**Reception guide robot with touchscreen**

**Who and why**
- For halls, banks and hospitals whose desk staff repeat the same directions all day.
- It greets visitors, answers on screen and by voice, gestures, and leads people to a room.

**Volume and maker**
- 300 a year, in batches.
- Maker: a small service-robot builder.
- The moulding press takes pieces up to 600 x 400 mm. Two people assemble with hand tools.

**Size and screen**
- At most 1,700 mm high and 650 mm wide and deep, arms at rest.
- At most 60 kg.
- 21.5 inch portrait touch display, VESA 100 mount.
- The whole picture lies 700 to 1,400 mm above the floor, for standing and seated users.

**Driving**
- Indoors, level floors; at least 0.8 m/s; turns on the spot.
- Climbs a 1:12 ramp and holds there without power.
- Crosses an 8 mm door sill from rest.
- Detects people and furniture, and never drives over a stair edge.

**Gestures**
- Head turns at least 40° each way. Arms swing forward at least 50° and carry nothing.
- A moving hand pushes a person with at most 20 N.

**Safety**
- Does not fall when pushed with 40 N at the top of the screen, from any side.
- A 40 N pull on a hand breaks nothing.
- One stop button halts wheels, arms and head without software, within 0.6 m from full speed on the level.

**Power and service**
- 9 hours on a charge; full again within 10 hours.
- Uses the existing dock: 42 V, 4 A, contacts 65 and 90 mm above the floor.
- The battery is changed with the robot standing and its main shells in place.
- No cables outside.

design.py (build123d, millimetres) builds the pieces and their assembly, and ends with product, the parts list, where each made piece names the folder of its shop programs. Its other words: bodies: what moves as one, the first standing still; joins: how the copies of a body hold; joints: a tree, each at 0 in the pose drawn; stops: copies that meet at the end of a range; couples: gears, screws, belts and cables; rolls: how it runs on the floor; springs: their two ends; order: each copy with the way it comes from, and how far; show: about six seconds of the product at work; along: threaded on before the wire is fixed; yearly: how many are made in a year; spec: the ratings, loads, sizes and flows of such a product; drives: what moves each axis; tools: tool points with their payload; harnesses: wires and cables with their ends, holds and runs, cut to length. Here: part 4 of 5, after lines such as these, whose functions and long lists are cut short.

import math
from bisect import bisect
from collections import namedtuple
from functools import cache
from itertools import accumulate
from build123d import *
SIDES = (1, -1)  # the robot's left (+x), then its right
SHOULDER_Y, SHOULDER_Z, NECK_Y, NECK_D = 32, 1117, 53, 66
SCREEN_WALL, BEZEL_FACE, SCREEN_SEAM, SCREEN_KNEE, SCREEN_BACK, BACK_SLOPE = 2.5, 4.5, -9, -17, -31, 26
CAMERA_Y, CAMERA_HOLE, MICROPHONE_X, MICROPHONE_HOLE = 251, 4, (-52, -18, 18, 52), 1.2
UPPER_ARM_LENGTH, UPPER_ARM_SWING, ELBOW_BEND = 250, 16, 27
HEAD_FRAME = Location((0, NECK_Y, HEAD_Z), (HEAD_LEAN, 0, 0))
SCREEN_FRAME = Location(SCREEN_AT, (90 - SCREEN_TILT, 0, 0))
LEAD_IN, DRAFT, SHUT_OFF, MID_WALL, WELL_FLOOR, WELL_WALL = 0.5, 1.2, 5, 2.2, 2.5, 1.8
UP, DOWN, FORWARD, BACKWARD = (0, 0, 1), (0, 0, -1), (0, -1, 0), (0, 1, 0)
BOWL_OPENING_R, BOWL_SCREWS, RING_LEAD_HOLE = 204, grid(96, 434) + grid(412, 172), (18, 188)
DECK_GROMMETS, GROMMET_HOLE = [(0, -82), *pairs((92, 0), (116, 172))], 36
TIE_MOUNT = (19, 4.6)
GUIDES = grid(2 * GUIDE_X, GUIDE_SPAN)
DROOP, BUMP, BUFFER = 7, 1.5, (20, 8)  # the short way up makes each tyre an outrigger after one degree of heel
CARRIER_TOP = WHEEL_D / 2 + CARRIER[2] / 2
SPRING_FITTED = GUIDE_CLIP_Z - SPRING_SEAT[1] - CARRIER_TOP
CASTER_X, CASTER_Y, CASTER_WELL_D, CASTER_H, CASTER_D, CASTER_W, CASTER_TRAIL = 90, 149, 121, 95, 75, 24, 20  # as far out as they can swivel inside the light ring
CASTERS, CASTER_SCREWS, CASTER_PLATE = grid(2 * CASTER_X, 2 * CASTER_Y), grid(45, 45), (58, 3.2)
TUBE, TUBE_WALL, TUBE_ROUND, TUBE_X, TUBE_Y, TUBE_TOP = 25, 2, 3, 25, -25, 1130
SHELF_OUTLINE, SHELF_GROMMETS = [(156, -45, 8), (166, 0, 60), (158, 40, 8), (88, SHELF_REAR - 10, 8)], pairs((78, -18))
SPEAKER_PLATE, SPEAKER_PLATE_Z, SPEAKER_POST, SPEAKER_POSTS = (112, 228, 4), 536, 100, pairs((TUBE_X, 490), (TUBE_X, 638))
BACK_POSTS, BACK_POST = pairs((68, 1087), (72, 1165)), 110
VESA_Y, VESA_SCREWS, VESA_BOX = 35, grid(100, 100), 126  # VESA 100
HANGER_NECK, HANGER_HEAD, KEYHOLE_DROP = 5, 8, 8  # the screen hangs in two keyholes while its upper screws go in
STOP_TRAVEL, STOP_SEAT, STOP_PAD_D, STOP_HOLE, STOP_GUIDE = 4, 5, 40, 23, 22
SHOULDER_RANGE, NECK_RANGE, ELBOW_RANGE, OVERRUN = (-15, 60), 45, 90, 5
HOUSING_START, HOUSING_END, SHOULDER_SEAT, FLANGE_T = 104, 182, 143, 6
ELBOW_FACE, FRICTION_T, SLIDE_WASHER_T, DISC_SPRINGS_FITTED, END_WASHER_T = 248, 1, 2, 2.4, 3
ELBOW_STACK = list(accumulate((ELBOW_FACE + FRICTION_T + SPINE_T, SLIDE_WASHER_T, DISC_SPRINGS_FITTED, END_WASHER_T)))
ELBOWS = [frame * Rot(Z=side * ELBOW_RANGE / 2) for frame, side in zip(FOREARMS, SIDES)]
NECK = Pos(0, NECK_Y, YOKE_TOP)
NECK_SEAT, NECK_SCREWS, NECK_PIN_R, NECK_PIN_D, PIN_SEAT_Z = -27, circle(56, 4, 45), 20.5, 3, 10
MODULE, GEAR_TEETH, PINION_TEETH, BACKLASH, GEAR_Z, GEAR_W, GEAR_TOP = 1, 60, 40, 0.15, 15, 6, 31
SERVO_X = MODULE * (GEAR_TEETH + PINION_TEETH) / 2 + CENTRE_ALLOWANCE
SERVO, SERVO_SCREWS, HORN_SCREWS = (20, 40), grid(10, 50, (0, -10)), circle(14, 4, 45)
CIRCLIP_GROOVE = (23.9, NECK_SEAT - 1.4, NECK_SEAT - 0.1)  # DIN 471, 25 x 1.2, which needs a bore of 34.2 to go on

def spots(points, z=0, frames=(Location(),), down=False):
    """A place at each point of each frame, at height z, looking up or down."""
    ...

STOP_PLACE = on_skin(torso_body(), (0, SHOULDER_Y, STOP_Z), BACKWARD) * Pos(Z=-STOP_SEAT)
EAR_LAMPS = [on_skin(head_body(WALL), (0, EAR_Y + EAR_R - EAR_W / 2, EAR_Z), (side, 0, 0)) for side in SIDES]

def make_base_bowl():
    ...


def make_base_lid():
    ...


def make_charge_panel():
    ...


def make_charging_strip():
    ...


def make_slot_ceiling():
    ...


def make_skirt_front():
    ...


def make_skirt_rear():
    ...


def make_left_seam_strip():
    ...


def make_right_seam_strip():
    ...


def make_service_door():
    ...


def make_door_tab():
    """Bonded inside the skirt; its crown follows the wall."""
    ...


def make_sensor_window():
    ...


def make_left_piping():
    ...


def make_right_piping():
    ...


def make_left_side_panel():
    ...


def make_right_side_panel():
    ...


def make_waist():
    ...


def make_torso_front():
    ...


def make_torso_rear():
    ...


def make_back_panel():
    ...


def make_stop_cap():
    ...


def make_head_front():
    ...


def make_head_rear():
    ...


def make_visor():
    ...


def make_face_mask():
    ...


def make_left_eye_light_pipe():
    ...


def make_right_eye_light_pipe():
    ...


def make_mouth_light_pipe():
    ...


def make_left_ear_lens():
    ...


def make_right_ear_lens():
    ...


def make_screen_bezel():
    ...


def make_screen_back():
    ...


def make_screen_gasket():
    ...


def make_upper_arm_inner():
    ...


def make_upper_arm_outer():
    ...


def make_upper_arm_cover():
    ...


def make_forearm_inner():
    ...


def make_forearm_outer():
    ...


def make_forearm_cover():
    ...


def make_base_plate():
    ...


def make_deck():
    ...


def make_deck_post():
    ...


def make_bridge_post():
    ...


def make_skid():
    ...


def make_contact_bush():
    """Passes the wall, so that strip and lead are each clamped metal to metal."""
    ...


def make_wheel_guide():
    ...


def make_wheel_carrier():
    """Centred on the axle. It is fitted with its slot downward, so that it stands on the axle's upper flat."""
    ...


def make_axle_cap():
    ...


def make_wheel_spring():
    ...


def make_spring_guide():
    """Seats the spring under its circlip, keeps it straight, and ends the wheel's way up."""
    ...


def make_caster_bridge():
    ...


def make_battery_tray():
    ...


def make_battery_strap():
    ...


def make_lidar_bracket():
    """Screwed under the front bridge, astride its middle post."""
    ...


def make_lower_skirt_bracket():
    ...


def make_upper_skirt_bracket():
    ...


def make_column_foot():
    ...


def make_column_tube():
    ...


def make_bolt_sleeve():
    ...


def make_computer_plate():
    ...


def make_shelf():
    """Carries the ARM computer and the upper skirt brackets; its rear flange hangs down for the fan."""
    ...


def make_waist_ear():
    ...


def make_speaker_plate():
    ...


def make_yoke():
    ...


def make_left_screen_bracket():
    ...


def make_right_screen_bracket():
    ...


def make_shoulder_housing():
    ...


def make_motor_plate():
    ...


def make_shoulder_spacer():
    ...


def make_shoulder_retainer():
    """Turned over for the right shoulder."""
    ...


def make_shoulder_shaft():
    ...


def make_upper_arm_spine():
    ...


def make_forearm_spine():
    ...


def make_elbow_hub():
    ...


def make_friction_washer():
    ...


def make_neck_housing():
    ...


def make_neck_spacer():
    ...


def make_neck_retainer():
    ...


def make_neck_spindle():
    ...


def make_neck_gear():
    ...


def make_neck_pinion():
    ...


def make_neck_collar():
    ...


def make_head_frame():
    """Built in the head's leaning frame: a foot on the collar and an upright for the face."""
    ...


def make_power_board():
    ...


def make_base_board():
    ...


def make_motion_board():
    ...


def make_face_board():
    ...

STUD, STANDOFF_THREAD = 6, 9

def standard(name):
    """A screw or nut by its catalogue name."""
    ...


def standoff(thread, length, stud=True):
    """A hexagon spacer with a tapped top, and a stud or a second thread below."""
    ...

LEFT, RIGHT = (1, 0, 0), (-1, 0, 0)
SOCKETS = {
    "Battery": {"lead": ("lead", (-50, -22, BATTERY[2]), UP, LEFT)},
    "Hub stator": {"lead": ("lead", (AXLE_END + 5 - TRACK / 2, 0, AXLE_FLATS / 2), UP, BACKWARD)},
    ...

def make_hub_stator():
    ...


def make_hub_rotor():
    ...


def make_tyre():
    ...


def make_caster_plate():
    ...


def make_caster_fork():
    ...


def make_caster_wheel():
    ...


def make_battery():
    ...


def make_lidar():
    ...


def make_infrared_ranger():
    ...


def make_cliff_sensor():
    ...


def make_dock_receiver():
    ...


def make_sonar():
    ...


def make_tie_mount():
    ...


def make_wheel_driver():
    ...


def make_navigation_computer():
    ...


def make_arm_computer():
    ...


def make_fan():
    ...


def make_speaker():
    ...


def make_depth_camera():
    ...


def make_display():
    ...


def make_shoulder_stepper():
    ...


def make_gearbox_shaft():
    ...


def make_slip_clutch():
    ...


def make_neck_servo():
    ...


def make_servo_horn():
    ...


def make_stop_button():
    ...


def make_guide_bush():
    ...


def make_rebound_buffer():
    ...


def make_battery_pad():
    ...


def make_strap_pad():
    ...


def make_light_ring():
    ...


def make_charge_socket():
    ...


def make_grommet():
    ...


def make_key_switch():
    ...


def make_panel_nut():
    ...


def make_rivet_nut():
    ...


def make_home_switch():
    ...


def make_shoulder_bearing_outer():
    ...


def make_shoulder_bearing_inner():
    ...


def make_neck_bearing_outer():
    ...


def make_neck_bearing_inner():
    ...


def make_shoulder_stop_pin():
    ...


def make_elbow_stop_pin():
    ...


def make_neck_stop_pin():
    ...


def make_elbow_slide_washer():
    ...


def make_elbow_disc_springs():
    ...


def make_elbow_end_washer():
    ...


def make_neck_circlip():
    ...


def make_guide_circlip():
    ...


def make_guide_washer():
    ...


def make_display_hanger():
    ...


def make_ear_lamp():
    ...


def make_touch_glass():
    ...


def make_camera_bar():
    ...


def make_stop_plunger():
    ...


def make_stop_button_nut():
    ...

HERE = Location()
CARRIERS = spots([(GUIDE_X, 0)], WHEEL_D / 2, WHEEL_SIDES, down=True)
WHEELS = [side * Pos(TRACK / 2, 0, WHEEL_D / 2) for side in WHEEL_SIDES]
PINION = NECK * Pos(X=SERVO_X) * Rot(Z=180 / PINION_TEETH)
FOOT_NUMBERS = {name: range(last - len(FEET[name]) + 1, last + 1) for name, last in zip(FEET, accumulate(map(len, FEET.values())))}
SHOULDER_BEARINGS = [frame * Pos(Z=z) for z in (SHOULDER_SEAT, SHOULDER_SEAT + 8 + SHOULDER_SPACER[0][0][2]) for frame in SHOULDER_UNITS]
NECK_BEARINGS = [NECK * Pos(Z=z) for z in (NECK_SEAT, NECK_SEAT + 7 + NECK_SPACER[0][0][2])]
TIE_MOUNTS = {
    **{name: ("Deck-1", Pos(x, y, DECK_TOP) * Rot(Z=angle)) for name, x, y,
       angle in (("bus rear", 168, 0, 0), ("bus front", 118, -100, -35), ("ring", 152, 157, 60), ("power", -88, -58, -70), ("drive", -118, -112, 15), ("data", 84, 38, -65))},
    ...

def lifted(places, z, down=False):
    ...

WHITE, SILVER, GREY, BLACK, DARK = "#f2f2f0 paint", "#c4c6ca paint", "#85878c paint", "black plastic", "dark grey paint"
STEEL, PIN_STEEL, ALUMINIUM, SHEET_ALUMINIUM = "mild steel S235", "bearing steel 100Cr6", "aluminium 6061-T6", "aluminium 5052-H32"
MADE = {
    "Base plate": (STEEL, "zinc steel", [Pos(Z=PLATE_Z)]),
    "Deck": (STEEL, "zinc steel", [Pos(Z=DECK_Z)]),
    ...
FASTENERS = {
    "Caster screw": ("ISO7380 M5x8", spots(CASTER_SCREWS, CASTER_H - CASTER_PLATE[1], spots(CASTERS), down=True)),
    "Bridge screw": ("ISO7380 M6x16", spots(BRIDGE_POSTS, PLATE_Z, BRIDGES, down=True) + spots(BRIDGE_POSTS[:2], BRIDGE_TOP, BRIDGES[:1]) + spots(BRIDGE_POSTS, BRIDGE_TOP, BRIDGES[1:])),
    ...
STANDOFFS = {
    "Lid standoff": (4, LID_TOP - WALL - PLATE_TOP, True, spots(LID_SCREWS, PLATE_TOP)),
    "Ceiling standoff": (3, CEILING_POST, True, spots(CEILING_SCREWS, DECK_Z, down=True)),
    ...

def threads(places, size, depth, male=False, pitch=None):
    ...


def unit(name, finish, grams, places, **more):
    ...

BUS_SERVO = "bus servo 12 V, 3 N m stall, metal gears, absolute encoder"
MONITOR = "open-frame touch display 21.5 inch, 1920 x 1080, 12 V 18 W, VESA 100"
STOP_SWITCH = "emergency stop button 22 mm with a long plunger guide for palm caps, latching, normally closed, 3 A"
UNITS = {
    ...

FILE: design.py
    "Elbow disc springs": unit("three disc springs DIN 2093 C 20 in series, 3.45 free", "blackened steel", 3, lifted(ELBOWS, ELBOW_STACK[1]), material="spring steel"),
    "Elbow end washer": unit("thick washer DIN 7349 6.4 x 17 x 3", "zinc steel", 5, lifted(ELBOWS, ELBOW_STACK[2])),
    "Neck stop pin": unit("hardened dowel pin ISO 8734 3 m6 x 12", "steel", 0.7, spots([(-NECK_PIN_R, 0)], FLANGE_T + 1, [NECK]), material=PIN_STEEL),
    "Neck bearing outer": ({"bought": "BEARING 6805"}, NECK_BEARINGS),
    "Neck bearing inner": ({"bought": "BEARING 6805"}, NECK_BEARINGS),
    "Neck circlip": unit("circlip DIN 471 25 x 1.2", "blackened steel", 2, lifted([NECK], CIRCLIP_GROOVE[1] + 0.05)),
    "Neck servo": unit(BUS_SERVO, BLACK, 62, [NECK * Pos(X=SERVO_X)]),
    "Servo horn": unit(BUS_SERVO, "aluminium", 5, [PINION], threads=threads(spots(HORN_SCREWS, GEAR_Z), 3, 4.8)),
    "Ear lamp": ({"bought": "LED 3", "finish": "#3550e8 plastic"}, lifted([HEAD_FRAME * place for place in EAR_LAMPS], -1.05)),
    "Display": unit(MONITOR, "zinc steel", 2700, [SCREEN_FRAME], threads=threads(spots(VESA_SCREWS, SCREEN_BACK, [Pos(Y=VESA_Y)], down=True), 4, 10)),
    "Touch glass": unit(MONITOR, "#bfe6f7 plastic", 700, [SCREEN_FRAME], material="glass"),
    "Display hanger": unit("shoulder screw M4, shoulder 5 x 2.1, head 8", "stainless steel", 2, spots(VESA_SCREWS[2:], SCREEN_BACK, [SCREEN_FRAME * Pos(Y=VESA_Y)], down=True),
                           threads=threads([HERE], 4, STUD, True)),
    "Camera bar": unit("USB camera 2 megapixel with four microphones, 5 V 1 W", BLACK, 6, [SCREEN_FRAME * Pos(0, CAMERA_Y, BEZEL_FACE - SCREEN_WALL)]),
    "Stop button": unit(STOP_SWITCH, BLACK, 22, [STOP_PLACE], threads=threads([HERE], 22, 28, True, 1)),
    "Stop plunger": unit(STOP_SWITCH, "red plastic", 4, [STOP_PLACE]),
    "Stop button nut": unit("ring nut M22x1", BLACK, 2, lifted([STOP_PLACE], -WELL_FLOOR, True), threads=threads([Pos(Z=4)], 22, 4, pitch=1)),
}
PLACES = {name: row[-1] for table in (MADE, FASTENERS, STANDOFFS, UNITS) for name, row in table.items()}

# ---------------------------------------------------------------- wiring


def socket(unit, name, number=1, **more):
    kind, mouth, out, row = SOCKETS[unit][name]
    place = PLACES[unit][number - 1] * Plane(mouth, x_dir=row, z_dir=out).location
    return {"on": f"{unit}-{number}", "by": kind, "at": place.position, "out": place.z_axis.direction, "row": place.x_axis.direction, **more}


def header(board, reference, **more):
    return {"board": f"{board} board-1", "ref": reference, **more}


def tie(copy, at, along=UP):
    return {"tie": copy, "at": at, "along": along}


def tape(copy, at, along):
    return {"by": "tape", "on": copy, "at": at, "along": along}


def mount(name, radius=1.5):
    place = TIE_MOUNTS[name][1]
    return tie(f"Tie mount-{list(TIE_MOUNTS).index(name) + 1}", (place * Pos(Z=TIE_MOUNT[1] + radius)).position, place.y_axis.direction)


def on_tube(number, face, radius, z):
    return tie(f"Column tube-{number}", Vector(SIDES[number - 1] * TUBE_X, TUBE_Y, z) + Vector(face) * (TUBE / 2 + radius))


def on_nape_post(number, at):
    return tie(f"Nape standoff-{number}", *within(HEAD_FRAME, at), HEAD_FRAME.y_axis.direction)


def in_bowl(angle):
    place = Rot(Z=angle) * Pos(265.5, 0, 82)
    return tape("Base bowl-1", place.position, place.y_axis.direction)


def strip_ring(number):
    place = PLACES["Terminal screw"][number - 1]
    return {"on": f"Terminal screw-{number}", "by": "ring M3", "at": place.position, "out": place.z_axis.direction.cross(Vector(UP)), "row": place.z_axis.direction}


def within(frame, *points):
    return [(frame * Pos(point)).position for point in points]


def straight(start, end, size, cores):
    """Wires (net, colour, amps) from pin 1 to pin 1, pin 2 to pin 2 and so on."""
    return [[net, f"{start}.{pin}", f"{end}.{pin}", f"{size} {colour}", amps] for pin, (net, colour, amps) in enumerate(cores, 1)]


def supply(net, amps):
    return [(net, "red", amps), ("GND", "black", amps)]


def signals(*nets):
    return [(net, colour, 0.02) for net, colour in zip(nets, ("yellow", "green", "blue", "white", "grey", "violet"))]


def rs485(bus):
    return signals(f"{bus}_A", f"{bus}_B") + [("GND", "black", 0.02)]


def harness(name, after, ends, runs, **conductors):
    """Each run is (cover, its way); the holds stand in the ways, and are numbered here."""
    holds = []
    for stop in (stop for _, way in runs for stop in way if isinstance(stop, dict)):
        holds += [stop] * (stop not in holds)
    ways = [[f"hold {holds.index(stop) + 1}" if isinstance(stop, dict) else stop for stop in way] for _, way in runs]
    return {"name": name, "after": after, "ends": ends, "holds": {f"hold {k}": hold for k, hold in enumerate(holds, 1)},
            "runs": [{"via": way, "cover": cover} if cover else way for (cover, _), way in zip(runs, ways)], **conductors}


def lead(name, after, start, end, way, size, cores, cover="twisted"):
    return harness(name, after, {"a": start, "b": end}, [(cover, ["a", *way, "b"])], wires=straight("a", "b", size, cores))


def cable(name, after, start, end, way, kind):
    return harness(name, after, {"a": start, "b": end}, [(None, ["a", *way, "b"])], cables=[{"from": "a", "to": "b", **kind}])


def sensor_chain(sensors):
    """5 V and ground go on from plug to plug; each signal has its own wire back to the board."""
    ends = ["board", *sensors]
    return [wire for start, end in zip(ends, ends[1:]) for wire in straight(start, end, "AWG28", supply("+5V", 0.1))] + [
        [net, f"board.{pin}", f"{end}.3", f"AWG28 {colour}", amps] for pin, (end, (net, colour, amps)) in enumerate(zip(sensors, signals(*sensors.values())), 3)]


# Rails, all from the power board:
#   37 V, 15 A 58 V fuse   battery; the dock strips and the charge socket feed it through diodes and a 6.3 A fuse
#   DRIVE 37 V, 8 A        behind the relay, which breaks 20 A at 200 V DC: wheel driver, and through it both brakes
#   +12V_M, 2.5 of 5 A     converter behind the relay: both A4988 stepper drivers and the neck servo
#   +12V_A, 2.8 of 5 A     converter behind the key switch: navigation computer, and base board (5 V 0.5 A, 3.3 V)
#   +12V_B, 3.5 of 5 A     converter behind the key switch: ARM computer, speaker at full volume, display, fan, logic of the motion board, face
# Hub motors, their Hall sensors and brakes: wheel driver, by the hub motor leads; it takes orders by the driver bus.
# Shoulder steppers and home switches: motion board J3 to J6, by their leads. Neck servo and its encoder: J7, by the servo lead.
# Stop button: motion board J9, by the stop lead; through the power trunk its contact feeds the RUN latch of the power board. When it opens, the relay,
#   the wheel driver's enable and +12V_M drop at once without software, and the brakes close. Releasing it restarts nothing.
# Rangers, cliff sensors, dock receiver and sonar: base board J5 to J7, by the ranger looms and the data trunk. Light ring: J8.
# Lidar and depth camera: navigation computer, by USB. Camera bar: the display's USB hub. Fan and speaker: ARM computer, by their leads.
BOWL_IN, BOARDS_IN, COMPUTERS_IN, CHEST_IN = "Bowl screw-8", "Board screw-9", "Fan screw-4", "Back standoff-4"
USB = {"kind": "USB cable", "d": 3.5, "amps": 0.5}
HUB_CORES = [(phase, f"{colour} 0.75 mm2", 4) for phase, colour in zip("UVW", ("yellow", "green", "blue"))] + supply("HALL_5V", 0.05) + signals("HALL_U", "HALL_V", "HALL_W",
    "COUNT_A", "COUNT_B") + [("BRAKE+", "brown", 0.15), ("BRAKE-", "violet", 0.15)]
CHARGE_FORK, DOCK_FORK = {**tie("Deck post-6", (-37, 211, 112)), "after": BOWL_IN}, tie("Deck post-5", (16.5, 208, 105))
POWER_FORK, DATA_FORK = on_tube(2, RIGHT, 3.5, 610), on_tube(1, LEFT, 2, 680)
DISPLAY_FORKS = [on_tube(1, RIGHT, 4.5, z) for z in (705, 850)]

harnesses = [
    lead("Battery lead", "Strap screw-2", socket("Battery", "lead"), header("Power", "J1"),
         [210, (-75, 118, 328), (-122, 92, 285)], "AWG14 silicone", supply("BAT", 12)[::-1], None),
    harness("Driver loom", BOARDS_IN, {"drive": header("Power", "J2", keyed="gender"), "run": header("Power", "J9"),
                                       "supply": socket("Wheel driver", "supply"), "enable": socket("Wheel driver", "enable")},
            [(None, ["drive", 225, (-138, 10, 245), (-126, -60, 228), mount("drive", 4), 170, (-102, -155, 205), (-68, -172, 243), "supply"]),
             ("twisted", ["run", 100, (-120, -68, 205), mount("drive", 4)]), ("twisted", [mount("drive", 4), 150, (-102, -170, 190), (-72, -194, 218), "enable"])],
            wires=straight("drive", "supply", "AWG14 silicone", supply("DRIVE", 8)[::-1]) + straight("run", "enable", "AWG24", supply("RUN", 0.02))),
    lead("Driver bus", BOARDS_IN, header("Base", "J3", keyed="label"), socket("Wheel driver", "bus"),
         [115, (168, 65, 205), mount("bus rear"), 120, mount("bus front"), 160, (80, -150, 202), (38, -168, 215)], "AWG26", rs485("BUS")),
    lead("Base board supply", BOARDS_IN, header("Power", "J6"), header("Base", "J1"), [155, (-90, 74, 207), mount("base supply", 2.5), 125, (60, 92, 200), (82, 112, 212)],
         "AWG24", supply("+12V_BASE", 0.8) + signals("BAT_SENSE", "CHARGE_SENSE", "STOP_SENSE", "DRIVE_SENSE", "DRIVE_ON"), None),
    lead("Light ring lead", BOWL_IN, socket("Light ring", "lead"), header("Base", "J8", after=BOARDS_IN),
         [125, (18, 203, 21), (*RING_LEAD_HOLE, 33), (30, 192, 58), tie("Deck post-5", (36, 206, 95)), 190, (48, 208, 140), (85, 196, 149), (114, 174, 158), (126, 170, 178),
          mount("ring"), 75, (178, 140, 195)], "AWG24", [("+12V", "red", 0.4), ("RING", "black", 0.4)], "sleeve"),
    harness("Charge loom", "Terminal screw-2", {"board": header("Power", "J4", after=BOARDS_IN), "plus": strip_ring(2), "minus": strip_ring(1),
                                                "jack": socket("Charge socket", "tags")},
            [(None, ["plus", 95, (-12, 246, 88), (-36, 222, 88), CHARGE_FORK]), (None, ["minus", 110, (-12, 243, 66), (-38, 220, 78), CHARGE_FORK]),
             (None, ["jack", 130, (36, 240, 78), (-20, 230, 78), CHARGE_FORK]),
             ("braid", [CHARGE_FORK, 280, (-52, 209, 143), (-88, 195, 149), (-115, 173, 160), (-128, 160, 198), (-165, 112, 222), "board"])],
            wires=[["DOCK", "board.1", "plus.1", "AWG20 red", 4], ["GND", "board.2", "minus.1", "AWG20 black", 4],
                   ["JACK", "board.3", "jack.1", "AWG20 orange", 4], ["GND", "board.4", "jack.2", "AWG20 black", 4]]),
    harness("Front ranger loom", BOWL_IN, {"board": header("Base", "J5", after=BOARDS_IN),
                                           **{f"{end}{kind}": socket(unit, "plug", k, keyed="label") for k, end in enumerate(("right", "middle", "left"), 1)
                                              for kind, unit in (("", "Infrared ranger"), (" cliff", "Cliff sensor"))}},
            [("sleeve", ["board", 225, (98, 45, 205), (86, 8, 185), (83, -6, 150), (92, -45, 135), (110, -74, 126), tie("Lid standoff-3", (116, -82, 108)), 170, (150, -92, 84),
                         (228, -120, 84), in_bowl(-34), 115, in_bowl(-57), 110, in_bowl(-79), 130, in_bowl(-102), 110, in_bowl(-124), 110, in_bowl(-144)]),
             *((None, [in_bowl(angle), length, end]) for angle, length, end in ((-34, 70, "left cliff"), (-34, 65, "left"), (-79, 65, "middle"), (-102, 95, "middle cliff"),
                                                                                (-124, 65, "right"), (-144, 75, "right cliff")))],
            wires=sensor_chain({"left cliff": "CLIFF1", "left": "RANGE1", "middle": "RANGE2", "middle cliff": "CLIFF2", "right": "RANGE3", "right cliff": "CLIFF3"})),
    harness("Rear ranger loom", BOWL_IN, {"board": header("Base", "J6", after=BOARDS_IN), "left": socket("Infrared ranger", "plug", 4),
                                          "right": socket("Infrared ranger", "plug", 5), "cliff": socket("Cliff sensor", "plug", 4),
                                          "dock": socket("Dock receiver", "plug", after="Lid screw-4")},
            [("sleeve", ["board", 220, (118, 45, 205), (97, 13, 185), (94, 10, 150), (98, 45, 135), (110, 74, 126), tie("Lid standoff-1", (116, 82, 108)), 170, (150, 92, 84),
                         (228, 120, 84), in_bowl(34), 125, in_bowl(60), 165, (60, 230, 66), (18, 220, 72), DOCK_FORK, 170, (-10, 222, 122), (-80, 240, 100), in_bowl(118), 95, "right"]),
             (None, [in_bowl(34), 65, "left"]), (None, [DOCK_FORK, 75, "cliff"]), (None, [DOCK_FORK, 60, (6, 212, 132), "dock"])],
            wires=sensor_chain({"left": "RANGE4", "cliff": "CLIFF4", "dock": "DOCK_IR", "right": "RANGE5"})),
    cable("Lidar lead", BOWL_IN, socket("Lidar", "lead"), socket("Navigation computer", "lidar", after=COMPUTERS_IN),
          [125, (10, -135, 107), (22, -105, 92), (36, -92, 88), tie("Deck post-3", (40, -92, 112)), 120, (10, -88, 150), (0, -72, 182), {**mount("lidar", 2), "after": BOARDS_IN}, 125,
           (0, 6, 200)], USB),
    lead("Navigation supply", COMPUTERS_IN, header("Power", "J5", keyed="label"), socket("Navigation computer", "supply", keyed="label"),
         [215, (-178, -20, 222), (-110, 22, 205), mount("navigation", 2), 185, (-22, 62, 215), (-30, 78, 290)], "AWG20", supply("+12V_A", 2)),
    lead("Host bus", COMPUTERS_IN, header("Base", "J2", keyed="label"), socket("Navigation computer", "bus", keyed="label"), [150, (84, 88, 250), (73, 62, 296)], "AWG26",
         rs485("HOST")),
    cable("Depth camera cable", COMPUTERS_IN, socket("Navigation computer", "camera"), socket("Depth camera", "usb"),
          [215, (140, -12, 410), (100, -45, 465), tie("Speaker standoff-1", (TUBE_X + 6, -85, SPEAKER_POSTS[0][1]), FORWARD), 145, (78, -124, 468), (84, -152, 447)], USB),
    cable("Network cable", COMPUTERS_IN, socket("Navigation computer", "network"), socket("ARM computer", "network"),
          [275, (82, -13, 535), (82, -14, 590), (72, 12, 640), (56, 54, 640)],
          {"kind": "Cat6", "d": 4, "amps": 0.1}),
    lead("Speaker lead", COMPUTERS_IN, socket("Speaker", "lead"), socket("ARM computer", "speaker"),
         [80, tape("Column tube-2", (-11, TUBE_Y, 585), BACKWARD), 95, (-18, 2, 592), (-40, 14, 604)],
         "AWG24", [("SOUND+", "red", 1), ("SOUND-", "black", 1)]),
    lead("Fan lead", COMPUTERS_IN, socket("Fan", "lead"), socket("ARM computer", "fan"), [135, (48, 120, 535), (48, 114, 575), (38, 96, 602)], "AWG26", supply("+12V_FAN", 0.1)),
    harness("Power trunk", COMPUTERS_IN, {"arm rail": header("Power", "J7"), "motion rail": header("Power", "J8"), "key line": header("Power", "J3", keyed="red housing"),
                                          "arm": socket("ARM computer", "supply"),
                                          "motion": header("Motion", "J1", after=CHEST_IN), "key": socket("Key switch", "tags", pitch=7, after="Skirt screw-8")},
            [(None, ["arm rail", 120, (-145, -68, 216), (-115, -68, 198), mount("power", 3.5)]), (None, ["motion rail", 90, (-124, -60, 210), mount("power", 3.5)]),
             (None, ["key line", 210, (-165, 20, 212), (-150, -30, 218), (-114, -62, 205), mount("power", 3.5)]),
             ("braid", [mount("power", 3.5), 100, on_tube(2, RIGHT, 3.5, 235), 125, mount("power riser", 3.5), 125,
                        on_tube(2, RIGHT, 3.5, 475), 155, (-70, -20, 547), POWER_FORK,
                        140, on_tube(2, RIGHT, 2.5, 745), 140, on_tube(2, RIGHT, 2.5, 880)]),
             (None, [on_tube(2, RIGHT, 2.5, 880), 150, (-38, 0, 915), (-25, 28, 942), (-21, 42, 968), "motion"]),
             ("twisted", [POWER_FORK, 140, (-50, -5, 640), (-52, 38, 622), "arm"]),
             ("twisted", [POWER_FORK, 225, (-60, 0, 650), (-42, 60, 622), (-8, 72, 590), "key"])],
            wires=straight("arm rail", "arm", "AWG20", supply("+12V_B", 3.2)) + straight("key line", "key", "AWG20", [("KEY", "orange", 2.5), ("SWITCHED", "brown", 2.5)])
            + straight("motion rail", "motion", "AWG20", supply("+12V_M", 2.5) + [("+12V_B", "yellow", 0.3), ("STOP", "white", 0.05)])),
    harness("Data trunk", COMPUTERS_IN, {"bus": header("Base", "J4", keyed="label"), "echo": header("Base", "J7"), "motion": header("Motion", "J2", after=CHEST_IN),
                                         "sonar": socket("Sonar", "plug", after="Skirt screw-6")},
            [("twisted", ["bus", 135, (150, 88, 206), mount("data")]), ("twisted", ["echo", 90, (135, 57, 198), mount("data")]),
             ("sleeve", [mount("data"), 120, (48, 0, 190), on_tube(1, LEFT, 2, 235), 125, mount("data riser", 2), 125, on_tube(1, LEFT, 2, 475), 150, (67, -22, 547),
                         on_tube(1, LEFT, 2, 605), 80, DATA_FORK]),
             ("twisted", [DATA_FORK, 105, on_tube(1, LEFT, 1.5, 780), 105, on_tube(1, LEFT, 1.5, 880), 145, (36, 0, 915), (24, 22, 942), (22, 34, 968), "motion"]),
             ("twisted", [DATA_FORK, 145, (34, -55, 712), (6, -100, 724), "sonar"])],
            wires=straight("bus", "motion", "AWG26", rs485("BUS")) + straight("echo", "sonar", "AWG26", supply("+5V", 0.02) + signals("ECHO", "TRIGGER"))),
    harness("Display loom", COMPUTERS_IN, {f"{name} {end}": socket(unit, name) for name in ("picture", "touch", "backlight") for end,
                                           unit in (("out", "ARM computer"), ("in", "Display"))},
            [(None, ["picture out", 120, DISPLAY_FORKS[0]]), (None, ["touch out", 140, DISPLAY_FORKS[0]]), ("twisted", ["backlight out", 145, DISPLAY_FORKS[0]]),
             ("spiral", [DISPLAY_FORKS[0], 150, DISPLAY_FORKS[1]]),
             (None, [DISPLAY_FORKS[1], 280, (0, 8, 915), (0, -24, 968), (0, -34, 1012), "picture in"]),
             (None, [DISPLAY_FORKS[1], 280, (7, 10, 910), (7, -24, 965), (7, -32, 1005), (18, -68, 1030), "touch in"]),
             ("sleeve", [DISPLAY_FORKS[1], 295, (-7, 10, 905), (-6, -24, 960), (-6, -34, 1008), (-18, -75, 1032), "backlight in"])],
            cables=[{"kind": "HDMI cable", "d": 4.5, "from": "picture out", "to": "picture in", "amps": 0.1}, {**USB, "from": "touch out", "to": "touch in"}],
            wires=straight("backlight out", "backlight in", "AWG20", supply("+12V_DISPLAY", 1.5))),
    lead("Camera lead", "Display-1", socket("Camera bar", "lead"), socket("Display", "camera"),
         [90, *within(SCREEN_FRAME, (30, 251.5, -13), (30, 244, -17.5)), tape("Display-1", *within(SCREEN_FRAME, (30, 180, -15)), SCREEN_FRAME.y_axis.direction), 85], "AWG28",
         supply("USB_5V", 0.2) + signals("D-", "D+")),
    lead("Servo lead", CHEST_IN, header("Motion", "J7"), socket("Neck servo", "bus", keyed="label"),
         [85, (12, 24, 1076), mount("servo"), 130, (34, 22, 1152), (48, 70, 1154), (50, 80, 1165)],
         "AWG24", supply("+12V_SERVO", 1)[::-1] + signals("SERVO"), None),
    lead("Stop lead", CHEST_IN, header("Motion", "J9"), socket("Stop button", "tags", pitch=10),
         [155, (-8, 34, 998), (-56, 44, 1062), tie("Back standoff-2", (-62.5, 72, BACK_POSTS[0][1]), BACKWARD), 125, (-40, 92, 1098), (-14, 68, 1128)],
         "AWG24", [("+12V", "red", 0.05), ("STOP", "white", 0.05)]),
    lead("Face lead", CHEST_IN, header("Motion", "J8"), header("Face", "J1"),
         [70, (-6, 24, 1070), mount("face", 2), 320, (0, 25, 1132), (0, NECK_Y, 1155), (0, NECK_Y, 1320), *within(HEAD_FRAME, (12, 8, 50)), on_nape_post(1, (24, -15, 60)), 85,
          *within(HEAD_FRAME, (16, -36, 68), (4, -32, 86))],
         "AWG26 silicone", supply("+12V", 0.15) + signals("LEFT_EYE", "RIGHT_EYE", "MOUTH", "EARS"), None),
]

for k, (side, hand) in enumerate(zip(SIDES, ("Left", "Right")), 1):
    harnesses += [
        cable(f"{hand} hub motor lead", BOARDS_IN, socket("Hub stator", "lead", k), socket("Wheel driver", hand.lower()),
              [355, (side * 110, 0, 122), (side * 96, -4, 165), (side * 86, -22, 235), (side * 68, -80, 268), (side * 50, -132, 240)],
              {"kind": "12x0.14 robot cable", "d": 6.5,
               "cores": [[net, str(pin), str(pin), colour, amps] for pin, (net, colour, amps) in enumerate(HUB_CORES, 1)]}),
        lead(f"{hand} stepper lead", CHEST_IN, header("Motion", f"J{k + 2}"), socket("Shoulder stepper", "coils", k), [95, (side * 39, 36, 1033), (side * 37, 50, 1064)],
             "AWG24", [(f"{hand[0]}_{coil}", colour, 1.2) for coil, colour in (("1B", "black"), ("1A", "green"), ("2A", "red"), ("2B", "blue"))], None),
        lead(f"{hand} home switch lead", CHEST_IN, header("Motion", f"J{k + 4}", keyed="label"), socket("Home switch", "lead", k),
             [150, (side * 38, 28, 1058), (side * 75, 18, 1046), (side * 124, 14, 1054)],
             "AWG26", supply("+12V", 0.02) + signals(f"{hand[0]}_HOME")),
        lead(f"{hand} ear lead", "Face screw-4", header("Face", f"J{k + 1}", keyed="label"), socket("Ear lamp", "legs", k),
             [70, on_nape_post(k, (side * 30, 5, 65)), 125, *within(HEAD_FRAME, (side * 28, 45, 80), (side * 50, 42, 100))], "AWG28",
             [(f"J{k + 1}_ANODE", "red", 0.02), ("EARS_LOW", "black", 0.02)]),
    ]

# ---------------------------------------------------------------- bodies, joints and joins


def copies(name, numbers=None):
    return [f"{name}-{k}" for k in numbers or range(1, len(PLACES[name]) + 1)]


def share(name, k, of=2):
    """The numbers of those copies that belong to the k-th of several like assemblies."""
    count = len(PLACES[name]) // of
    return range((k - 1) * count + 1, k * count + 1)


def joined(name, others, how):
    """Each copy of a piece joined to the copies named, in turn."""
    return [[copy, others[k % len(others)], how] for k, copy in enumerate(copies(name))]


HANDS = {1: "left", 2: "right"}
LIGHT_PIPES = [f"{feature} light pipe-1" for feature in ("Left eye", "Right eye", "Mouth")]
bodies, joints, stops, springs, drives = {"frame": []}, [], [], [], []
for k, hand in HANDS.items():
    bodies[f"{hand} carrier"] = [f"Wheel carrier-{k}", f"Axle cap-{k}", f"Hub stator-{k}", *copies("Guide bush", range(k, 9, 2)),
                                 *copies("Axle cap screw", share("Axle cap screw", k))]
    bodies[f"{hand} wheel"] = [f"Hub rotor-{k}", f"Tyre-{k}"]
    bodies[f"{hand} upper arm"] = [*copies("Shoulder bearing inner", (k, k + 2)), *copies("Clutch set screw", (k, k + 2))] + [
        copy for name in ("Gearbox shaft", "Slip clutch", "Shoulder shaft", "Shoulder stop pin", "Arm flange screw", "Upper arm spine", "Upper arm inner", "Upper arm outer",
                          "Upper arm cover", "Upper arm screw")
        for copy in copies(name, share(name, k))]
    bodies[f"{hand} forearm"] = [
        copy for name in ("Elbow hub", "Elbow hub screw", "Elbow stop pin", "Friction washer", "Elbow slide washer", "Elbow disc springs", "Elbow end washer", "Elbow screw",
                          "Forearm spine", "Forearm inner", "Forearm outer", "Forearm cover", "Forearm screw") for copy in copies(name, share(name, k))]
    joints += [
        # The floor holds the wheel at 0; it droops only over a dip
        {"name": f"{hand} suspension", "type": "slide", "on": "frame", "moves": f"{hand} carrier", "at": CARRIERS[k - 1].position, "axis": UP, "range": [-DROOP, BUMP]},
        {"name": f"{hand} wheel", "type": "hinge", "on": f"{hand} carrier", "moves": f"{hand} wheel", "at": WHEELS[k - 1].position, "axis": LEFT},
        {"name": f"{hand} shoulder", "type": "hinge", "on": "frame", "moves": f"{hand} upper arm", "at": SHOULDER_BEARINGS[k + 1].position, "axis": RIGHT,
         "range": [end - UPPER_ARM_SWING for end in SHOULDER_RANGE]},
        {"name": f"{hand} elbow", "type": "hinge", "on": f"{hand} upper arm", "moves": f"{hand} forearm", "at": (ELBOWS[k - 1] * Pos(Z=ELBOW_FACE)).position, "axis": RIGHT,
         "range": [-ELBOW_BEND, ELBOW_RANGE - ELBOW_BEND], "holds_by": [f"Friction washer-{k}", f"Upper arm spine-{k}"]},
    ]
    stops += [{"joint": f"{hand} suspension", "at": -DROOP, "between": [f"Wheel carrier-{k}", f"Rebound buffer-{k}"]},
              {"joint": f"{hand} suspension", "at": BUMP, "between": [f"Guide bush-{k}", f"Spring guide-{k}"]},
              *({"joint": f"{hand} elbow", "at": end - ELBOW_BEND, "between": [f"Elbow stop pin-{k}", f"Upper arm spine-{k}"]} for end in (0, ELBOW_RANGE))]
    springs += [{"copy": f"Wheel spring-{n}", "from": [f"{hand} carrier", [*GUIDES[n - 1], CARRIER_TOP]],
                 "to": ["frame", [*GUIDES[n - 1], CARRIER_TOP + SPRING_FITTED]]} for n in (k, k + 2)]
    drives += [{"joint": f"{hand} wheel", "by": [f"Hub stator-{k}", f"Hub rotor-{k}"], "rated": 4, "peak": 10, "speed": 820, "brake": True},
               {"joint": f"{hand} shoulder", "by": [f"Shoulder stepper-{k}", f"Gearbox shaft-{k}"], "rated": 3, "peak": 3, "speed": 45, "brake": False}]  # as the clutch slips
for k, (x, y) in enumerate(CASTERS, 1):
    bodies[f"caster fork {k}"], bodies[f"caster wheel {k}"] = [f"Caster fork-{k}"], [f"Caster wheel-{k}"]
    joints += [{"name": f"caster swivel {k}", "type": "hinge", "on": "frame", "moves": f"caster fork {k}", "at": [x, y, CASTER_H - 10], "axis": UP},
               {"name": f"caster wheel {k}", "type": "hinge", "on": f"caster fork {k}", "moves": f"caster wheel {k}", "at": [x, y + CASTER_TRAIL, CASTER_D / 2], "axis": LEFT}]
bodies["head"] = LIGHT_PIPES + copies("Board standoff", FOOT_NUMBERS["Face board"]) + copies("Board screw", FOOT_NUMBERS["Face board"]) + [
    copy for name in ("Neck spindle", "Neck bearing inner", "Neck circlip", "Neck gear", "Neck stop pin", "Gear set screw", "Neck collar", "Collar set screw", "Head frame",
                      "Head frame screw",
                      "Face board", "Nape standoff", "Nape screw", "Head front", "Face screw", "Visor", "Face mask", "Head rear", "Ear lamp", "Left ear lens",
                      "Right ear lens") for copy in copies(name)]
bodies["neck pinion"] = ["Servo horn-1", "Neck pinion-1", *copies("Pinion screw")]
bodies["stop cap"] = ["Stop plunger-1", "Stop cap-1"]
joints += [{"name": "neck", "type": "hinge", "on": "frame", "moves": "head", "at": NECK.position, "axis": UP, "range": [-NECK_RANGE, NECK_RANGE]},
           {"name": "neck pinion", "type": "hinge", "on": "frame", "moves": "neck pinion", "at": PINION.position, "axis": UP},
           {"name": "stop button", "type": "slide", "on": "frame", "moves": "stop cap", "at": STOP_PLACE.position, "axis": -STOP_PLACE.z_axis.direction, "range": [0, STOP_TRAVEL],
            "holds_by": ["Stop plunger-1", "Stop button-1"]}]
drives += [{"joint": "neck", "by": ["Neck servo-1", "Servo horn-1"], "rated": 1, "peak": 3, "speed": 60, "brake": False}]

joins = [
    *joined("Guide bush", copies("Wheel carrier"), "press"),
    *joined("Rebound buffer", ["Base plate-1"], "glue"),
    *joined("Guide circlip", copies("Wheel guide"), "snap"),
    *joined("Battery pad", ["Battery tray-1"] * 2, "glue"), *joined("Strap pad", ["Battery strap-1"] * 2, "glue"),
    *joined("Contact bush", ["Base bowl-1"], "glue"),
    *joined("Infrared ranger", ["Base bowl-1"], "glue"),
    *joined("Light ring", ["Base bowl-1"], "glue"),
    *joined("Charge panel", ["Base bowl-1"], "glue"),
    *joined("Dock receiver", ["Base lid-1"], "glue"),
    *joined("Grommet", ["Deck-1"] * len(DECK_GROMMETS) + ["Shelf-1"] * len(SHELF_GROMMETS), "snap"),
    *(join for plate in ("Column foot-1", "Computer plate-1", "Shelf-1") for join in joined("Column tube", [plate], "weld")),  # MIG fillets
    *joined("Tie mount", [host for host, _ in TIE_MOUNTS.values()], "glue"),
    *joined("Waist ear", copies("Column tube"), "weld"),
    *joined("Skirt clinch nut", copies("Lower skirt bracket") + copies("Upper skirt bracket"), "press"),
    *joined("Yoke clinch nut", ["Left screen bracket-1", "Right screen bracket-1"], "press"),
    *joined("Rivet nut", ["Skirt front-1"] * 2 + ["Skirt rear-1"] * 2, "crimp"),
    *joined("Door tab", ["Skirt rear-1"], "glue"),
    *([f"{hand} seam strip-1", "Skirt front-1", "glue"] for hand in ("Left", "Right")),
    *joined("Sensor window", ["Skirt front-1"], "glue"),
    *([f"{hand} piping-1", f"{hand} side panel-1", "glue"] for hand in ("Left", "Right")),
    *joined("Shoulder bearing outer", copies("Shoulder housing"), "press"),
    *joined("Shoulder bearing inner", copies("Shoulder shaft"), "glue"),  # retaining compound, as on the neck spindle
    *joined("Shoulder stop pin", copies("Shoulder shaft"), "press"),
    *joined("Elbow stop pin", copies("Elbow hub"), "press"),
    *joined("Friction washer", copies("Elbow hub"), "glue"),
    *joined("Upper arm cover", copies("Upper arm outer"), "glue"),  # arm covers and face stick on tape that peels off, to reach the screws under them
    *joined("Forearm cover", copies("Forearm outer"), "glue"),
    *joined("Neck bearing outer", ["Neck housing-1"], "press"),
    *joined("Neck bearing inner", ["Neck spindle-1"], "glue"),
    *joined("Neck stop pin", ["Neck gear-1"], "press"),
    *joined("Neck circlip", ["Neck spindle-1"], "snap"),
    *joined("Visor", ["Face mask-1"], "glue"),
    *joined("Face mask", ["Head front-1"], "glue"),
    *([copy, "Visor-1", "glue"] for copy in LIGHT_PIPES),
    *([copy, "Head rear-1", "glue"] for copy in ("Left ear lens-1", "Right ear lens-1", *copies("Ear lamp"))),
    *([copy, "Screen bezel-1", "glue"] for copy in ("Screen gasket-1", "Camera bar-1")),
    *joined("Back panel", ["Torso rear-1"], "glue"),
    *joined("Stop cap", ["Stop plunger-1"], "glue"),
]

# ---------------------------------------------------------------- order of assembly


def put(names, way=None, travel=60):
    return [{"put": [names] if isinstance(names, str) else names, **({"from": way, "travel": travel} if way else {})}]


def fit(name, numbers=None, travel=40, sign=1):
    """Copies that go in along their own axes; those with the same way share a step."""
    steps = {}
    for copy in copies(name, numbers):
        way = PLACES[name][int(copy.rpartition("-")[2]) - 1].z_axis.direction * sign
        steps.setdefault(tuple(round(v, 4) + 0 for v in way), []).append(copy)
    return [{"put": names, "from": way, "travel": travel} for way, names in steps.items()]


def screw(name, k=1, of=1):
    length = float(FASTENERS[name][0].partition("x")[2] or 4)
    return fit(name, share(name, k, of), length + 3)


def group(name, steps, way=None, travel=60):
    return [{"group": name, "steps": steps}] + put(f"@{name}", way, travel)


def mounted_board(name):
    return fit("Board standoff", FOOT_NUMBERS[name], 10) + fit(name, travel=20) + fit("Board screw", FOOT_NUMBERS[name])


def bridge_steps(k):
    steps = put(f"Caster bridge-{k}")
    for number in share("Caster plate", k):
        steps += put([f"Caster {part}-{number}" for part in ("plate", "fork", "wheel")], DOWN) + screw("Caster screw", number, 4)
    return steps


def wheel_steps(k):
    return (group(f"{HANDS[k]} wheel carrier", put(f"Wheel carrier-{k}") + fit("Guide bush", range(k, 9, 2), 25), UP, 130)
            + put([f"Hub stator-{k}", f"Hub rotor-{k}", f"Tyre-{k}"], DOWN, 130) + put(f"Axle cap-{k}", DOWN) + screw("Axle cap screw", k, 2))


def lowered(name, *path):
    """A copy or group that goes in by several straight moves, listed from its place outward."""
    return [{"put": [name], "path": list(path)}]


def bracket_steps(k):
    name = f"Lower skirt bracket-{k}" if k <= 4 else f"Upper skirt bracket-{k - 4}"
    return group(f"skirt bracket {k}", put(name) + screw("Skirt clinch nut", k, 8), UP) + screw("Skirt bracket screw", k, 8)


def bearing_steps(name, k, way):
    return put([f"{name} bearing outer-{k}", f"{name} bearing inner-{k}"], way, 45)


def shoulder_steps(k):
    out, inward = (LEFT, RIGHT) if k == 1 else (RIGHT, LEFT)
    motor = (put([f"Shoulder stepper-{k}", f"Gearbox shaft-{k}"]) + put(f"Motor plate-{k}", out) + screw("Gearbox screw", k, 2) + put(f"Slip clutch-{k}",
        out) + screw("Clutch set screw", k, 4))
    steps = (put(f"Shoulder housing-{k}") + bearing_steps("Shoulder", k, out) + put(f"Shoulder spacer-{k}", out) + bearing_steps("Shoulder", k + 2, out)
             + put(f"Shoulder retainer-{k}", out) + screw("Retainer screw", k, 2)
             + group(f"{HANDS[k]} shoulder shaft", put(f"Shoulder shaft-{k}") + fit("Shoulder stop pin", [k], 20), out, 70)
             + group(f"{HANDS[k]} shoulder motor", motor, inward) + screw("Motor plate screw", k, 2) + fit("Clutch set screw", [k + 2]))
    return group(f"{HANDS[k]} shoulder unit", steps, out, 120) + screw("Shoulder screw", k, 2) + fit("Home switch", [k], 20) + fit("Home switch nut", [k], 20)


def arm_steps(k):
    out, inward = (LEFT, RIGHT) if k == 1 else (RIGHT, LEFT)
    steps = (put(f"Elbow hub-{k}") + fit("Elbow stop pin", [k], 20) + put(f"Forearm spine-{k}", inward) + screw("Elbow hub screw", k, 2) + put(f"Forearm inner-{k}", inward)
             + put(f"Forearm outer-{k}", out, 80) + screw("Forearm screw", k, 2) + put(f"Forearm cover-{k}", out) + put(f"Friction washer-{k}",
                 out) + put(f"Upper arm inner-{k}", out)
             + [step for name in ("Upper arm spine", "Elbow slide washer", "Elbow disc springs", "Elbow end washer") for step in put(f"{name}-{k}",
                 out)] + screw("Elbow screw", k, 2))
    return group(f"{HANDS[k]} arm", steps, out, 80) + screw("Arm flange screw", k, 2) + put(f"Upper arm outer-{k}", out) + screw("Upper arm screw", k,
        2) + put(f"Upper arm cover-{k}", out)


chassis_order = [
    *put("Base plate-1"), *fit("Cliff sensor"), *screw("Cliff sensor screw"), *fit("Bridge post"), *fit("Bridge screw", range(1, 9)),
    *group("rear bridge", bridge_steps(1), UP, 110),
    *group("front bridge", bridge_steps(2) + put("Lidar bracket-1", DOWN) + screw("Lidar bracket screw") + fit("Lidar") + screw("Lidar screw"), UP, 110),
    *fit("Bridge screw", range(9, 15)), *fit("Battery tray"), *screw("Tray screw"), *fit("Battery pad", travel=70),
    *fit("Wheel guide"), *fit("Guide washer", range(1, 5)), *screw("Guide screw", 1, 2), *fit("Rebound buffer", travel=130), *wheel_steps(1), *wheel_steps(2),
    *fit("Wheel spring", travel=80), *fit("Spring guide", travel=80), *fit("Guide circlip", travel=10),
    *fit("Deck post"), *fit("Post screw", range(1, 7)), *fit("Lid standoff"),
    *group("bowl", put("Base bowl-1") + put("Light ring-1", DOWN)
           + [step for k, place in enumerate(PLACES["Infrared ranger"], 1) for step in put(f"Infrared ranger-{k}", -place.x_axis.direction, 20)]
           + group("charge panel", put("Charge panel-1") + fit("Charge socket") + fit("Charge socket nut"), BACKWARD)
           + fit("Contact bush") + fit("Charging strip") + screw("Contact screw") + screw("Terminal screw"), DOWN, 130),
    *fit("Skid", sign=-1), *screw("Bowl screw"),
    {"group": "lid", "steps": put("Base lid-1") + put("Dock receiver-1", DOWN)}, *lowered("@lid", (0, -1.8, 15), (0, -0.7, 8), (0, 0, 70)), *screw("Lid screw"),
    *group("deck", put("Deck-1") + fit("Grommet", range(1, 6), 10) + fit("Tie mount", range(1, 7)) + fit("Ceiling standoff") + put("Slot ceiling-1",
        DOWN) + screw("Ceiling screw"), UP),
    *fit("Guide washer", range(5, 9)), *screw("Guide screw", 2, 2), *fit("Post screw", (7, 8)),
]
column_order = [
    *group("column", put("Column foot-1") + fit("Column tube") + put("Shelf-1", UP, 680) + put("Computer plate-1", BACKWARD) + put("Waist ear-1", LEFT) + put("Waist ear-2",
        RIGHT), UP),
    *screw("Column screw"), *fit("Grommet", (6, 7), 10), *fit("Tie mount", range(7, 12)),
    *fit("Wheel driver"), *screw("Driver screw"), *(step for k in range(1, 9) for step in bracket_steps(k)),
    *mounted_board("Power board"), *mounted_board("Base board"),
    *fit("Speaker standoff"), *fit("Speaker post screw"),
    *group("speaker plate", put("Speaker plate-1") + fit("Speaker", travel=60) + screw("Speaker screw") + fit("Depth camera") + screw("Depth camera screw"), FORWARD),
    *screw("Speaker plate screw"),
    *put("Navigation computer-1", BACKWARD), *screw("Computer screw"), *mounted_board("ARM computer"), *fit("Fan"), *screw("Fan screw"),
    *put("Waist-1", UP, 380), *screw("Waist screw"), *fit("Midriff standoff"), *fit("Midriff post screw"),
    *(step for k, hand in HANDS.items() for step in group(f"{hand} screen bracket", put(f"{hand.title()} screen bracket-1") + fit("Yoke clinch nut", (k, k + 2), 8), FORWARD)),
    *fit("Bolt sleeve"), *put("Yoke-1", BACKWARD), *screw("Yoke bolt"), *fit("Tie mount", (12, 13)),
]
joint_order = [
    *shoulder_steps(1), *shoulder_steps(2),
    *group("neck bearings", put("Neck housing-1") + bearing_steps("Neck", 1, UP) + fit("Neck spacer") + bearing_steps("Neck", 2, UP), UP),
    *fit("Neck retainer"), *screw("Neck screw"),
    *put(["Neck servo-1", "Servo horn-1"], UP), *screw("Servo screw"),
    *group("spindle", put("Neck gear-1") + fit("Neck stop pin", sign=-1) + put("Neck spindle-1", UP, 70) + screw("Gear set screw"), UP), *put("Neck circlip-1", DOWN, 8),
    *fit("Neck pinion"), *screw("Pinion screw"), *fit("Neck collar", travel=50), *screw("Collar set screw"),
    *put("Head frame-1", UP), *screw("Head frame screw"), *fit("Nape standoff"), *screw("Nape screw", 1, 2), *mounted_board("Face board"),
    *mounted_board("Motion board"), *fit("Chest standoff"), *fit("Back standoff"),
]
shell_order = [
    *group("front skirt", put("Skirt front-1") + put("Left seam strip-1", RIGHT) + put("Right seam strip-1", LEFT) + put("Sensor window-1", FORWARD)
           + fit("Sonar") + fit("Panel nut", [1]) + fit("Rivet nut", (1, 2)), FORWARD, 300),
    *fit("Skirt screw", (1, 2, 5, 6)),
    *group("rear skirt", put("Skirt rear-1") + fit("Door tab", travel=15, sign=-1) + fit("Key switch") + fit("Panel nut", [2]) + fit("Rivet nut", (3, 4)), BACKWARD, 300),
    *fit("Skirt screw", (3, 4, 7, 8)),
    *group("left side", put("Left side panel-1") + put("Left piping-1", RIGHT), LEFT), *group("right side", put("Right side panel-1") + put("Right piping-1", LEFT), RIGHT),
    *screw("Side panel screw"),
    *put("Torso front-1", FORWARD, 220), *screw("Chest screw"),
    {"group": "screen", "steps": put("Screen bezel-1") + fit("Screen gasket", sign=-1) + fit("Camera bar", sign=-1) + put(["Display-1", "Touch glass-1"], -SCREEN_FRAME.z_axis.direction)
     + fit("Screen back", sign=-1) + screw("Screen screw") + fit("Display hanger")},
    *lowered("@screen", SCREEN_FRAME.y_axis.direction * KEYHOLE_DROP, SCREEN_FRAME.z_axis.direction * 60), *fit("Display screw", travel=220),
    *group("back", put("Torso rear-1") + put(["Stop button-1", "Stop plunger-1"], STOP_PLACE.z_axis.direction) + fit("Stop button nut"), BACKWARD, 160), *screw("Back screw"),
    *put("Back panel-1", BACKWARD), *fit("Stop cap"),
    *arm_steps(1), *arm_steps(2),
    *put("Head front-1", -HEAD_FRAME.y_axis.direction, 100), *screw("Face screw"),
    *group("face", put("Visor-1") + put("Face mask-1", HEAD_FRAME.y_axis.direction) + put(LIGHT_PIPES, HEAD_FRAME.y_axis.direction), -HEAD_FRAME.y_axis.direction, 90),
    *group("back of the head", put("Head rear-1") + fit("Ear lamp", travel=10, sign=-1) + put("Left ear lens-1", LEFT) + put("Right ear lens-1", RIGHT),
           HEAD_FRAME.y_axis.direction, 100), *screw("Nape screw", 2, 2),
    *lowered("Battery-1", (0, 0, 125), (0, 150, 0)), *group("battery strap", put("Battery strap-1") + fit("Strap pad", sign=-1), UP, 140), *screw("Strap screw"),
    *put("Service door-1", BACKWARD), *screw("Door screw"),
]


def placed(name, piece):
    return [place * piece for place in PLACES[name]]


if __name__ == "__main__":
    assembly = Compound(children=[
        *placed("Base plate", make_base_plate()),  # Base plate
        *placed("Deck", make_deck()),  # Deck
        *placed("Deck post", make_deck_post()),  # Deck post
        *placed("Wheel guide", make_wheel_guide()),  # Wheel guide
        *placed("Wheel carrier", make_wheel_carrier()),  # Wheel carrier
        *placed("Axle cap", make_axle_cap()),  # Axle cap
        *placed("Wheel spring", make_wheel_spring()),  # Wheel spring
        *placed("Spring guide", make_spring_guide()),  # Spring guide
        *placed("Caster bridge", make_caster_bridge()),  # Caster bridge
        *placed("Battery tray", make_battery_tray()),  # Battery tray
        *placed("Battery strap", make_battery_strap()),  # Battery strap
        *placed("Lidar bracket", make_lidar_bracket()),  # Lidar bracket
        *placed("Lower skirt bracket", make_lower_skirt_bracket()),  # Lower skirt bracket
        *placed("Upper skirt bracket", make_upper_skirt_bracket()),  # Upper skirt bracket
        *placed("Column foot", make_column_foot()),  # Column foot
        *placed("Column tube", make_column_tube()),  # Column tube
        *placed("Computer plate", make_computer_plate()),  # Computer plate
        *placed("Shelf", make_shelf()),  # Shelf
        *placed("Waist ear", make_waist_ear()),  # Waist ear
        *placed("Speaker plate", make_speaker_plate()),  # Speaker plate
        *placed("Bolt sleeve", make_bolt_sleeve()),  # Bolt sleeve
        *placed("Yoke", make_yoke()),  # Yoke
        *placed("Left screen bracket", make_left_screen_bracket()),  # Left screen bracket
        *placed("Right screen bracket", make_right_screen_bracket()),  # Right screen bracket
        *placed("Shoulder housing", make_shoulder_housing()),  # Shoulder housing
        *placed("Motor plate", make_motor_plate()),  # Motor plate
        *placed("Shoulder spacer", make_shoulder_spacer()),  # Shoulder spacer
        *placed("Shoulder retainer", make_shoulder_retainer()),  # Shoulder retainer
        *placed("Shoulder shaft", make_shoulder_shaft()),  # Shoulder shaft
        *placed("Upper arm spine", make_upper_arm_spine()),  # Upper arm spine
        *placed("Forearm spine", make_forearm_spine()),  # Forearm spine
        *placed("Elbow hub", make_elbow_hub()),  # Elbow hub
        *placed("Friction washer", make_friction_washer()),  # Friction washer
        *placed("Neck housing", make_neck_housing()),  # Neck housing
        *placed("Neck spacer", make_neck_spacer()),  # Neck spacer
        *placed("Neck retainer", make_neck_retainer()),  # Neck retainer
        *placed("Neck spindle", make_neck_spindle()),  # Neck spindle
        *placed("Neck gear", make_neck_gear()),  # Neck gear
        *placed("Neck pinion", make_neck_pinion()),  # Neck pinion
        *placed("Neck collar", make_neck_collar()),  # Neck collar
        *placed("Head frame", make_head_frame()),  # Head frame
        *placed("Base bowl", make_base_bowl()),  # Base bowl
        *placed("Base lid", make_base_lid()),  # Base lid
        *placed("Charge panel", make_charge_panel()),  # Charge panel
        *placed("Charging strip", make_charging_strip()),  # Charging strip
        *placed("Slot ceiling", make_slot_ceiling()),  # Slot ceiling
        *placed("Skirt front", make_skirt_front()),  # Skirt front
        *placed("Skirt rear", make_skirt_rear()),  # Skirt rear
        *placed("Service door", make_service_door()),  # Service door
        *placed("Door tab", make_door_tab()),  # Door tab
        *placed("Sensor window", make_sensor_window()),  # Sensor window
        *placed("Left piping", make_left_piping()),  # Left piping
        *placed("Right piping", make_right_piping()),  # Right piping
        *placed("Left side panel", make_left_side_panel()),  # Left side panel
        *placed("Right side panel", make_right_side_panel()),  # Right side panel
        *placed("Waist", make_waist()),  # Waist
        *placed("Torso front", make_torso_front()),  # Torso front
        *placed("Torso rear", make_torso_rear()),  # Torso rear
        *placed("Back panel", make_back_panel()),  # Back panel
        *placed("Stop cap", make_stop_cap()),  # Stop cap
        *placed("Head front", make_head_front()),  # Head front
        *placed("Head rear", make_head_rear()),  # Head rear
        *placed("Visor", make_visor()),  # Visor
        *placed("Left eye light pipe", make_left_eye_light_pipe()),  # Left eye light pipe
        *placed("Right eye light pipe", make_right_eye_light_pipe()),  # Right eye light pipe
        *placed("Mouth light pipe", make_mouth_light_pipe()),  # Mouth light pipe
        *placed("Left ear lens", make_left_ear_lens()),  # Left ear lens
        *placed("Right ear lens", make_right_ear_lens()),  # Right ear lens
        *placed("Screen bezel", make_screen_bezel()),  # Screen bezel
        *placed("Screen back", make_screen_back()),  # Screen back
        *placed("Screen gasket", make_screen_gasket()),  # Screen gasket
        *placed("Upper arm inner", make_upper_arm_inner()),  # Upper arm inner
        *placed("Upper arm outer", make_upper_arm_outer()),  # Upper arm outer
        *placed("Upper arm cover", make_upper_arm_cover()),  # Upper arm cover
        *placed("Forearm inner", make_forearm_inner()),  # Forearm inner
        *placed("Forearm outer", make_forearm_outer()),  # Forearm outer
        *placed("Forearm cover", make_forearm_cover()),  # Forearm cover
        *placed("Left seam strip", make_left_seam_strip()),  # Left seam strip
        *placed("Right seam strip", make_right_seam_strip()),  # Right seam strip
        *placed("Bridge post", make_bridge_post()),  # Bridge post
        *placed("Skid", make_skid()),  # Skid
        *placed("Contact bush", make_contact_bush()),  # Contact bush
        *placed("Face mask", make_face_mask()),  # Face mask
        *placed("Power board", make_power_board()),  # Power board
        *placed("Base board", make_base_board()),  # Base board
        *placed("Motion board", make_motion_board()),  # Motion board
        *placed("Face board", make_face_board()),  # Face board
        *placed("Hub stator", make_hub_stator()),  # Hub stator
        *placed("Hub rotor", make_hub_rotor()),  # Hub rotor
        *placed("Tyre", make_tyre()),  # Tyre
        *placed("Caster plate", make_caster_plate()),  # Caster plate
        *placed("Caster fork", make_caster_fork()),  # Caster fork
        *placed("Caster wheel", make_caster_wheel()),  # Caster wheel
        *placed("Guide bush", make_guide_bush()),  # Guide bush
        *placed("Guide circlip", make_guide_circlip()),  # Guide circlip
        *placed("Guide washer", make_guide_washer()),  # Guide washer
        *placed("Rebound buffer", make_rebound_buffer()),  # Rebound buffer
        *placed("Battery", make_battery()),  # Battery
        *placed("Battery pad", make_battery_pad()),  # Battery pad
        *placed("Strap pad", make_strap_pad()),  # Strap pad
        *placed("Lidar", make_lidar()),  # Lidar
        *placed("Infrared ranger", make_infrared_ranger()),  # Infrared ranger
        *placed("Cliff sensor", make_cliff_sensor()),  # Cliff sensor
        *placed("Dock receiver", make_dock_receiver()),  # Dock receiver
        *placed("Light ring", make_light_ring()),  # Light ring
        *placed("Charge socket", make_charge_socket()),  # Charge socket
        *placed("Grommet", make_grommet()),  # Grommet
        *placed("Tie mount", make_tie_mount()),  # Tie mount
        *placed("Wheel driver", make_wheel_driver()),  # Wheel driver
        *placed("Navigation computer", make_navigation_computer()),  # Navigation computer
        *placed("ARM computer", make_arm_computer()),  # ARM computer
        *placed("Fan", make_fan()),  # Fan
        *placed("Speaker", make_speaker()),  # Speaker
        *placed("Depth camera", make_depth_camera()),  # Depth camera
        *placed("Sonar", make_sonar()),  # Sonar
        *placed("Key switch", make_key_switch()),  # Key switch
        *placed("Panel nut", make_panel_nut()),  # Panel nut
        *placed("Rivet nut", make_rivet_nut()),  # Rivet nut
        *placed("Shoulder stepper", make_shoulder_stepper()),  # Shoulder stepper
        *placed("Gearbox shaft", make_gearbox_shaft()),  # Gearbox shaft
        *placed("Slip clutch", make_slip_clutch()),  # Slip clutch
        *placed("Home switch", make_home_switch()),  # Home switch
        *placed("Shoulder bearing outer", make_shoulder_bearing_outer()),  # Shoulder bearing outer
        *placed("Shoulder bearing inner", make_shoulder_bearing_inner()),  # Shoulder bearing inner
        *placed("Shoulder stop pin", make_shoulder_stop_pin()),  # Shoulder stop pin
        *placed("Elbow stop pin", make_elbow_stop_pin()),  # Elbow stop pin
        *placed("Elbow slide washer", make_elbow_slide_washer()),  # Elbow slide washer
        *placed("Elbow disc springs", make_elbow_disc_springs()),  # Elbow disc springs
        *placed("Elbow end washer", make_elbow_end_washer()),  # Elbow end washer
        *placed("Neck stop pin", make_neck_stop_pin()),  # Neck stop pin
        *placed("Neck bearing outer", make_neck_bearing_outer()),  # Neck bearing outer
        *placed("Neck bearing inner", make_neck_bearing_inner()),  # Neck bearing inner
        *placed("Neck circlip", make_neck_circlip()),  # Neck circlip
        *placed("Neck servo", make_neck_servo()),  # Neck servo
        *placed("Servo horn", make_servo_horn()),  # Servo horn
        *placed("Ear lamp", make_ear_lamp()),  # Ear lamp
        *placed("Display", make_display()),  # Display
        *placed("Touch glass", make_touch_glass()),  # Touch glass
        *placed("Display hanger", make_display_hanger()),  # Display hanger
        *placed("Camera bar", make_camera_bar()),  # Camera bar
        *placed("Stop button", make_stop_button()),  # Stop button
        *placed("Stop plunger", make_stop_plunger()),  # Stop plunger
        *placed("Stop button nut", make_stop_button_nut()),  # Stop button nut
        *placed("Lid standoff", standoff(*STANDOFFS["Lid standoff"][:3])),  # Lid standoff
        *placed("Ceiling standoff", standoff(*STANDOFFS["Ceiling standoff"][:3])),  # Ceiling standoff
        *placed("Board standoff", standoff(*STANDOFFS["Board standoff"][:3])),  # Board standoff
        *placed("Speaker standoff", standoff(*STANDOFFS["Speaker standoff"][:3])),  # Speaker standoff
        *placed("Chest standoff", standoff(*STANDOFFS["Chest standoff"][:3])),  # Chest standoff
        *placed("Midriff standoff", standoff(*STANDOFFS["Midriff standoff"][:3])),  # Midriff standoff
        *placed("Back standoff", standoff(*STANDOFFS["Back standoff"][:3])),  # Back standoff
        *placed("Nape standoff", standoff(*STANDOFFS["Nape standoff"][:3])),  # Nape standoff
        *placed("Caster screw", standard(FASTENERS["Caster screw"][0])),  # Caster screw
        *placed("Bridge screw", standard(FASTENERS["Bridge screw"][0])),  # Bridge screw
        *placed("Cliff sensor screw", standard(FASTENERS["Cliff sensor screw"][0])),  # Cliff sensor screw
        *placed("Strap screw", standard(FASTENERS["Strap screw"][0])),  # Strap screw
        *placed("Tray screw", standard(FASTENERS["Tray screw"][0])),  # Tray screw
        *placed("Guide screw", standard(FASTENERS["Guide screw"][0])),  # Guide screw
        *placed("Axle cap screw", standard(FASTENERS["Axle cap screw"][0])),  # Axle cap screw
        *placed("Post screw", standard(FASTENERS["Post screw"][0])),  # Post screw
        *placed("Column screw", standard(FASTENERS["Column screw"][0])),  # Column screw
        *placed("Lidar screw", standard(FASTENERS["Lidar screw"][0])),  # Lidar screw
        *placed("Lidar bracket screw", standard(FASTENERS["Lidar bracket screw"][0])),  # Lidar bracket screw
        *placed("Bowl screw", standard(FASTENERS["Bowl screw"][0])),  # Bowl screw
        *placed("Lid screw", standard(FASTENERS["Lid screw"][0])),  # Lid screw
        *placed("Ceiling screw", standard(FASTENERS["Ceiling screw"][0])),  # Ceiling screw
        *placed("Contact screw", standard(FASTENERS["Contact screw"][0])),  # Contact screw
        *placed("Terminal screw", standard(FASTENERS["Terminal screw"][0])),  # Terminal screw
        *placed("Charge socket nut", standard(FASTENERS["Charge socket nut"][0])),  # Charge socket nut
        *placed("Driver screw", standard(FASTENERS["Driver screw"][0])),  # Driver screw
        *placed("Board screw", standard(FASTENERS["Board screw"][0])),  # Board screw
        *placed("Computer screw", standard(FASTENERS["Computer screw"][0])),  # Computer screw
        *placed("Fan screw", standard(FASTENERS["Fan screw"][0])),  # Fan screw
        *placed("Speaker post screw", standard(FASTENERS["Speaker post screw"][0])),  # Speaker post screw
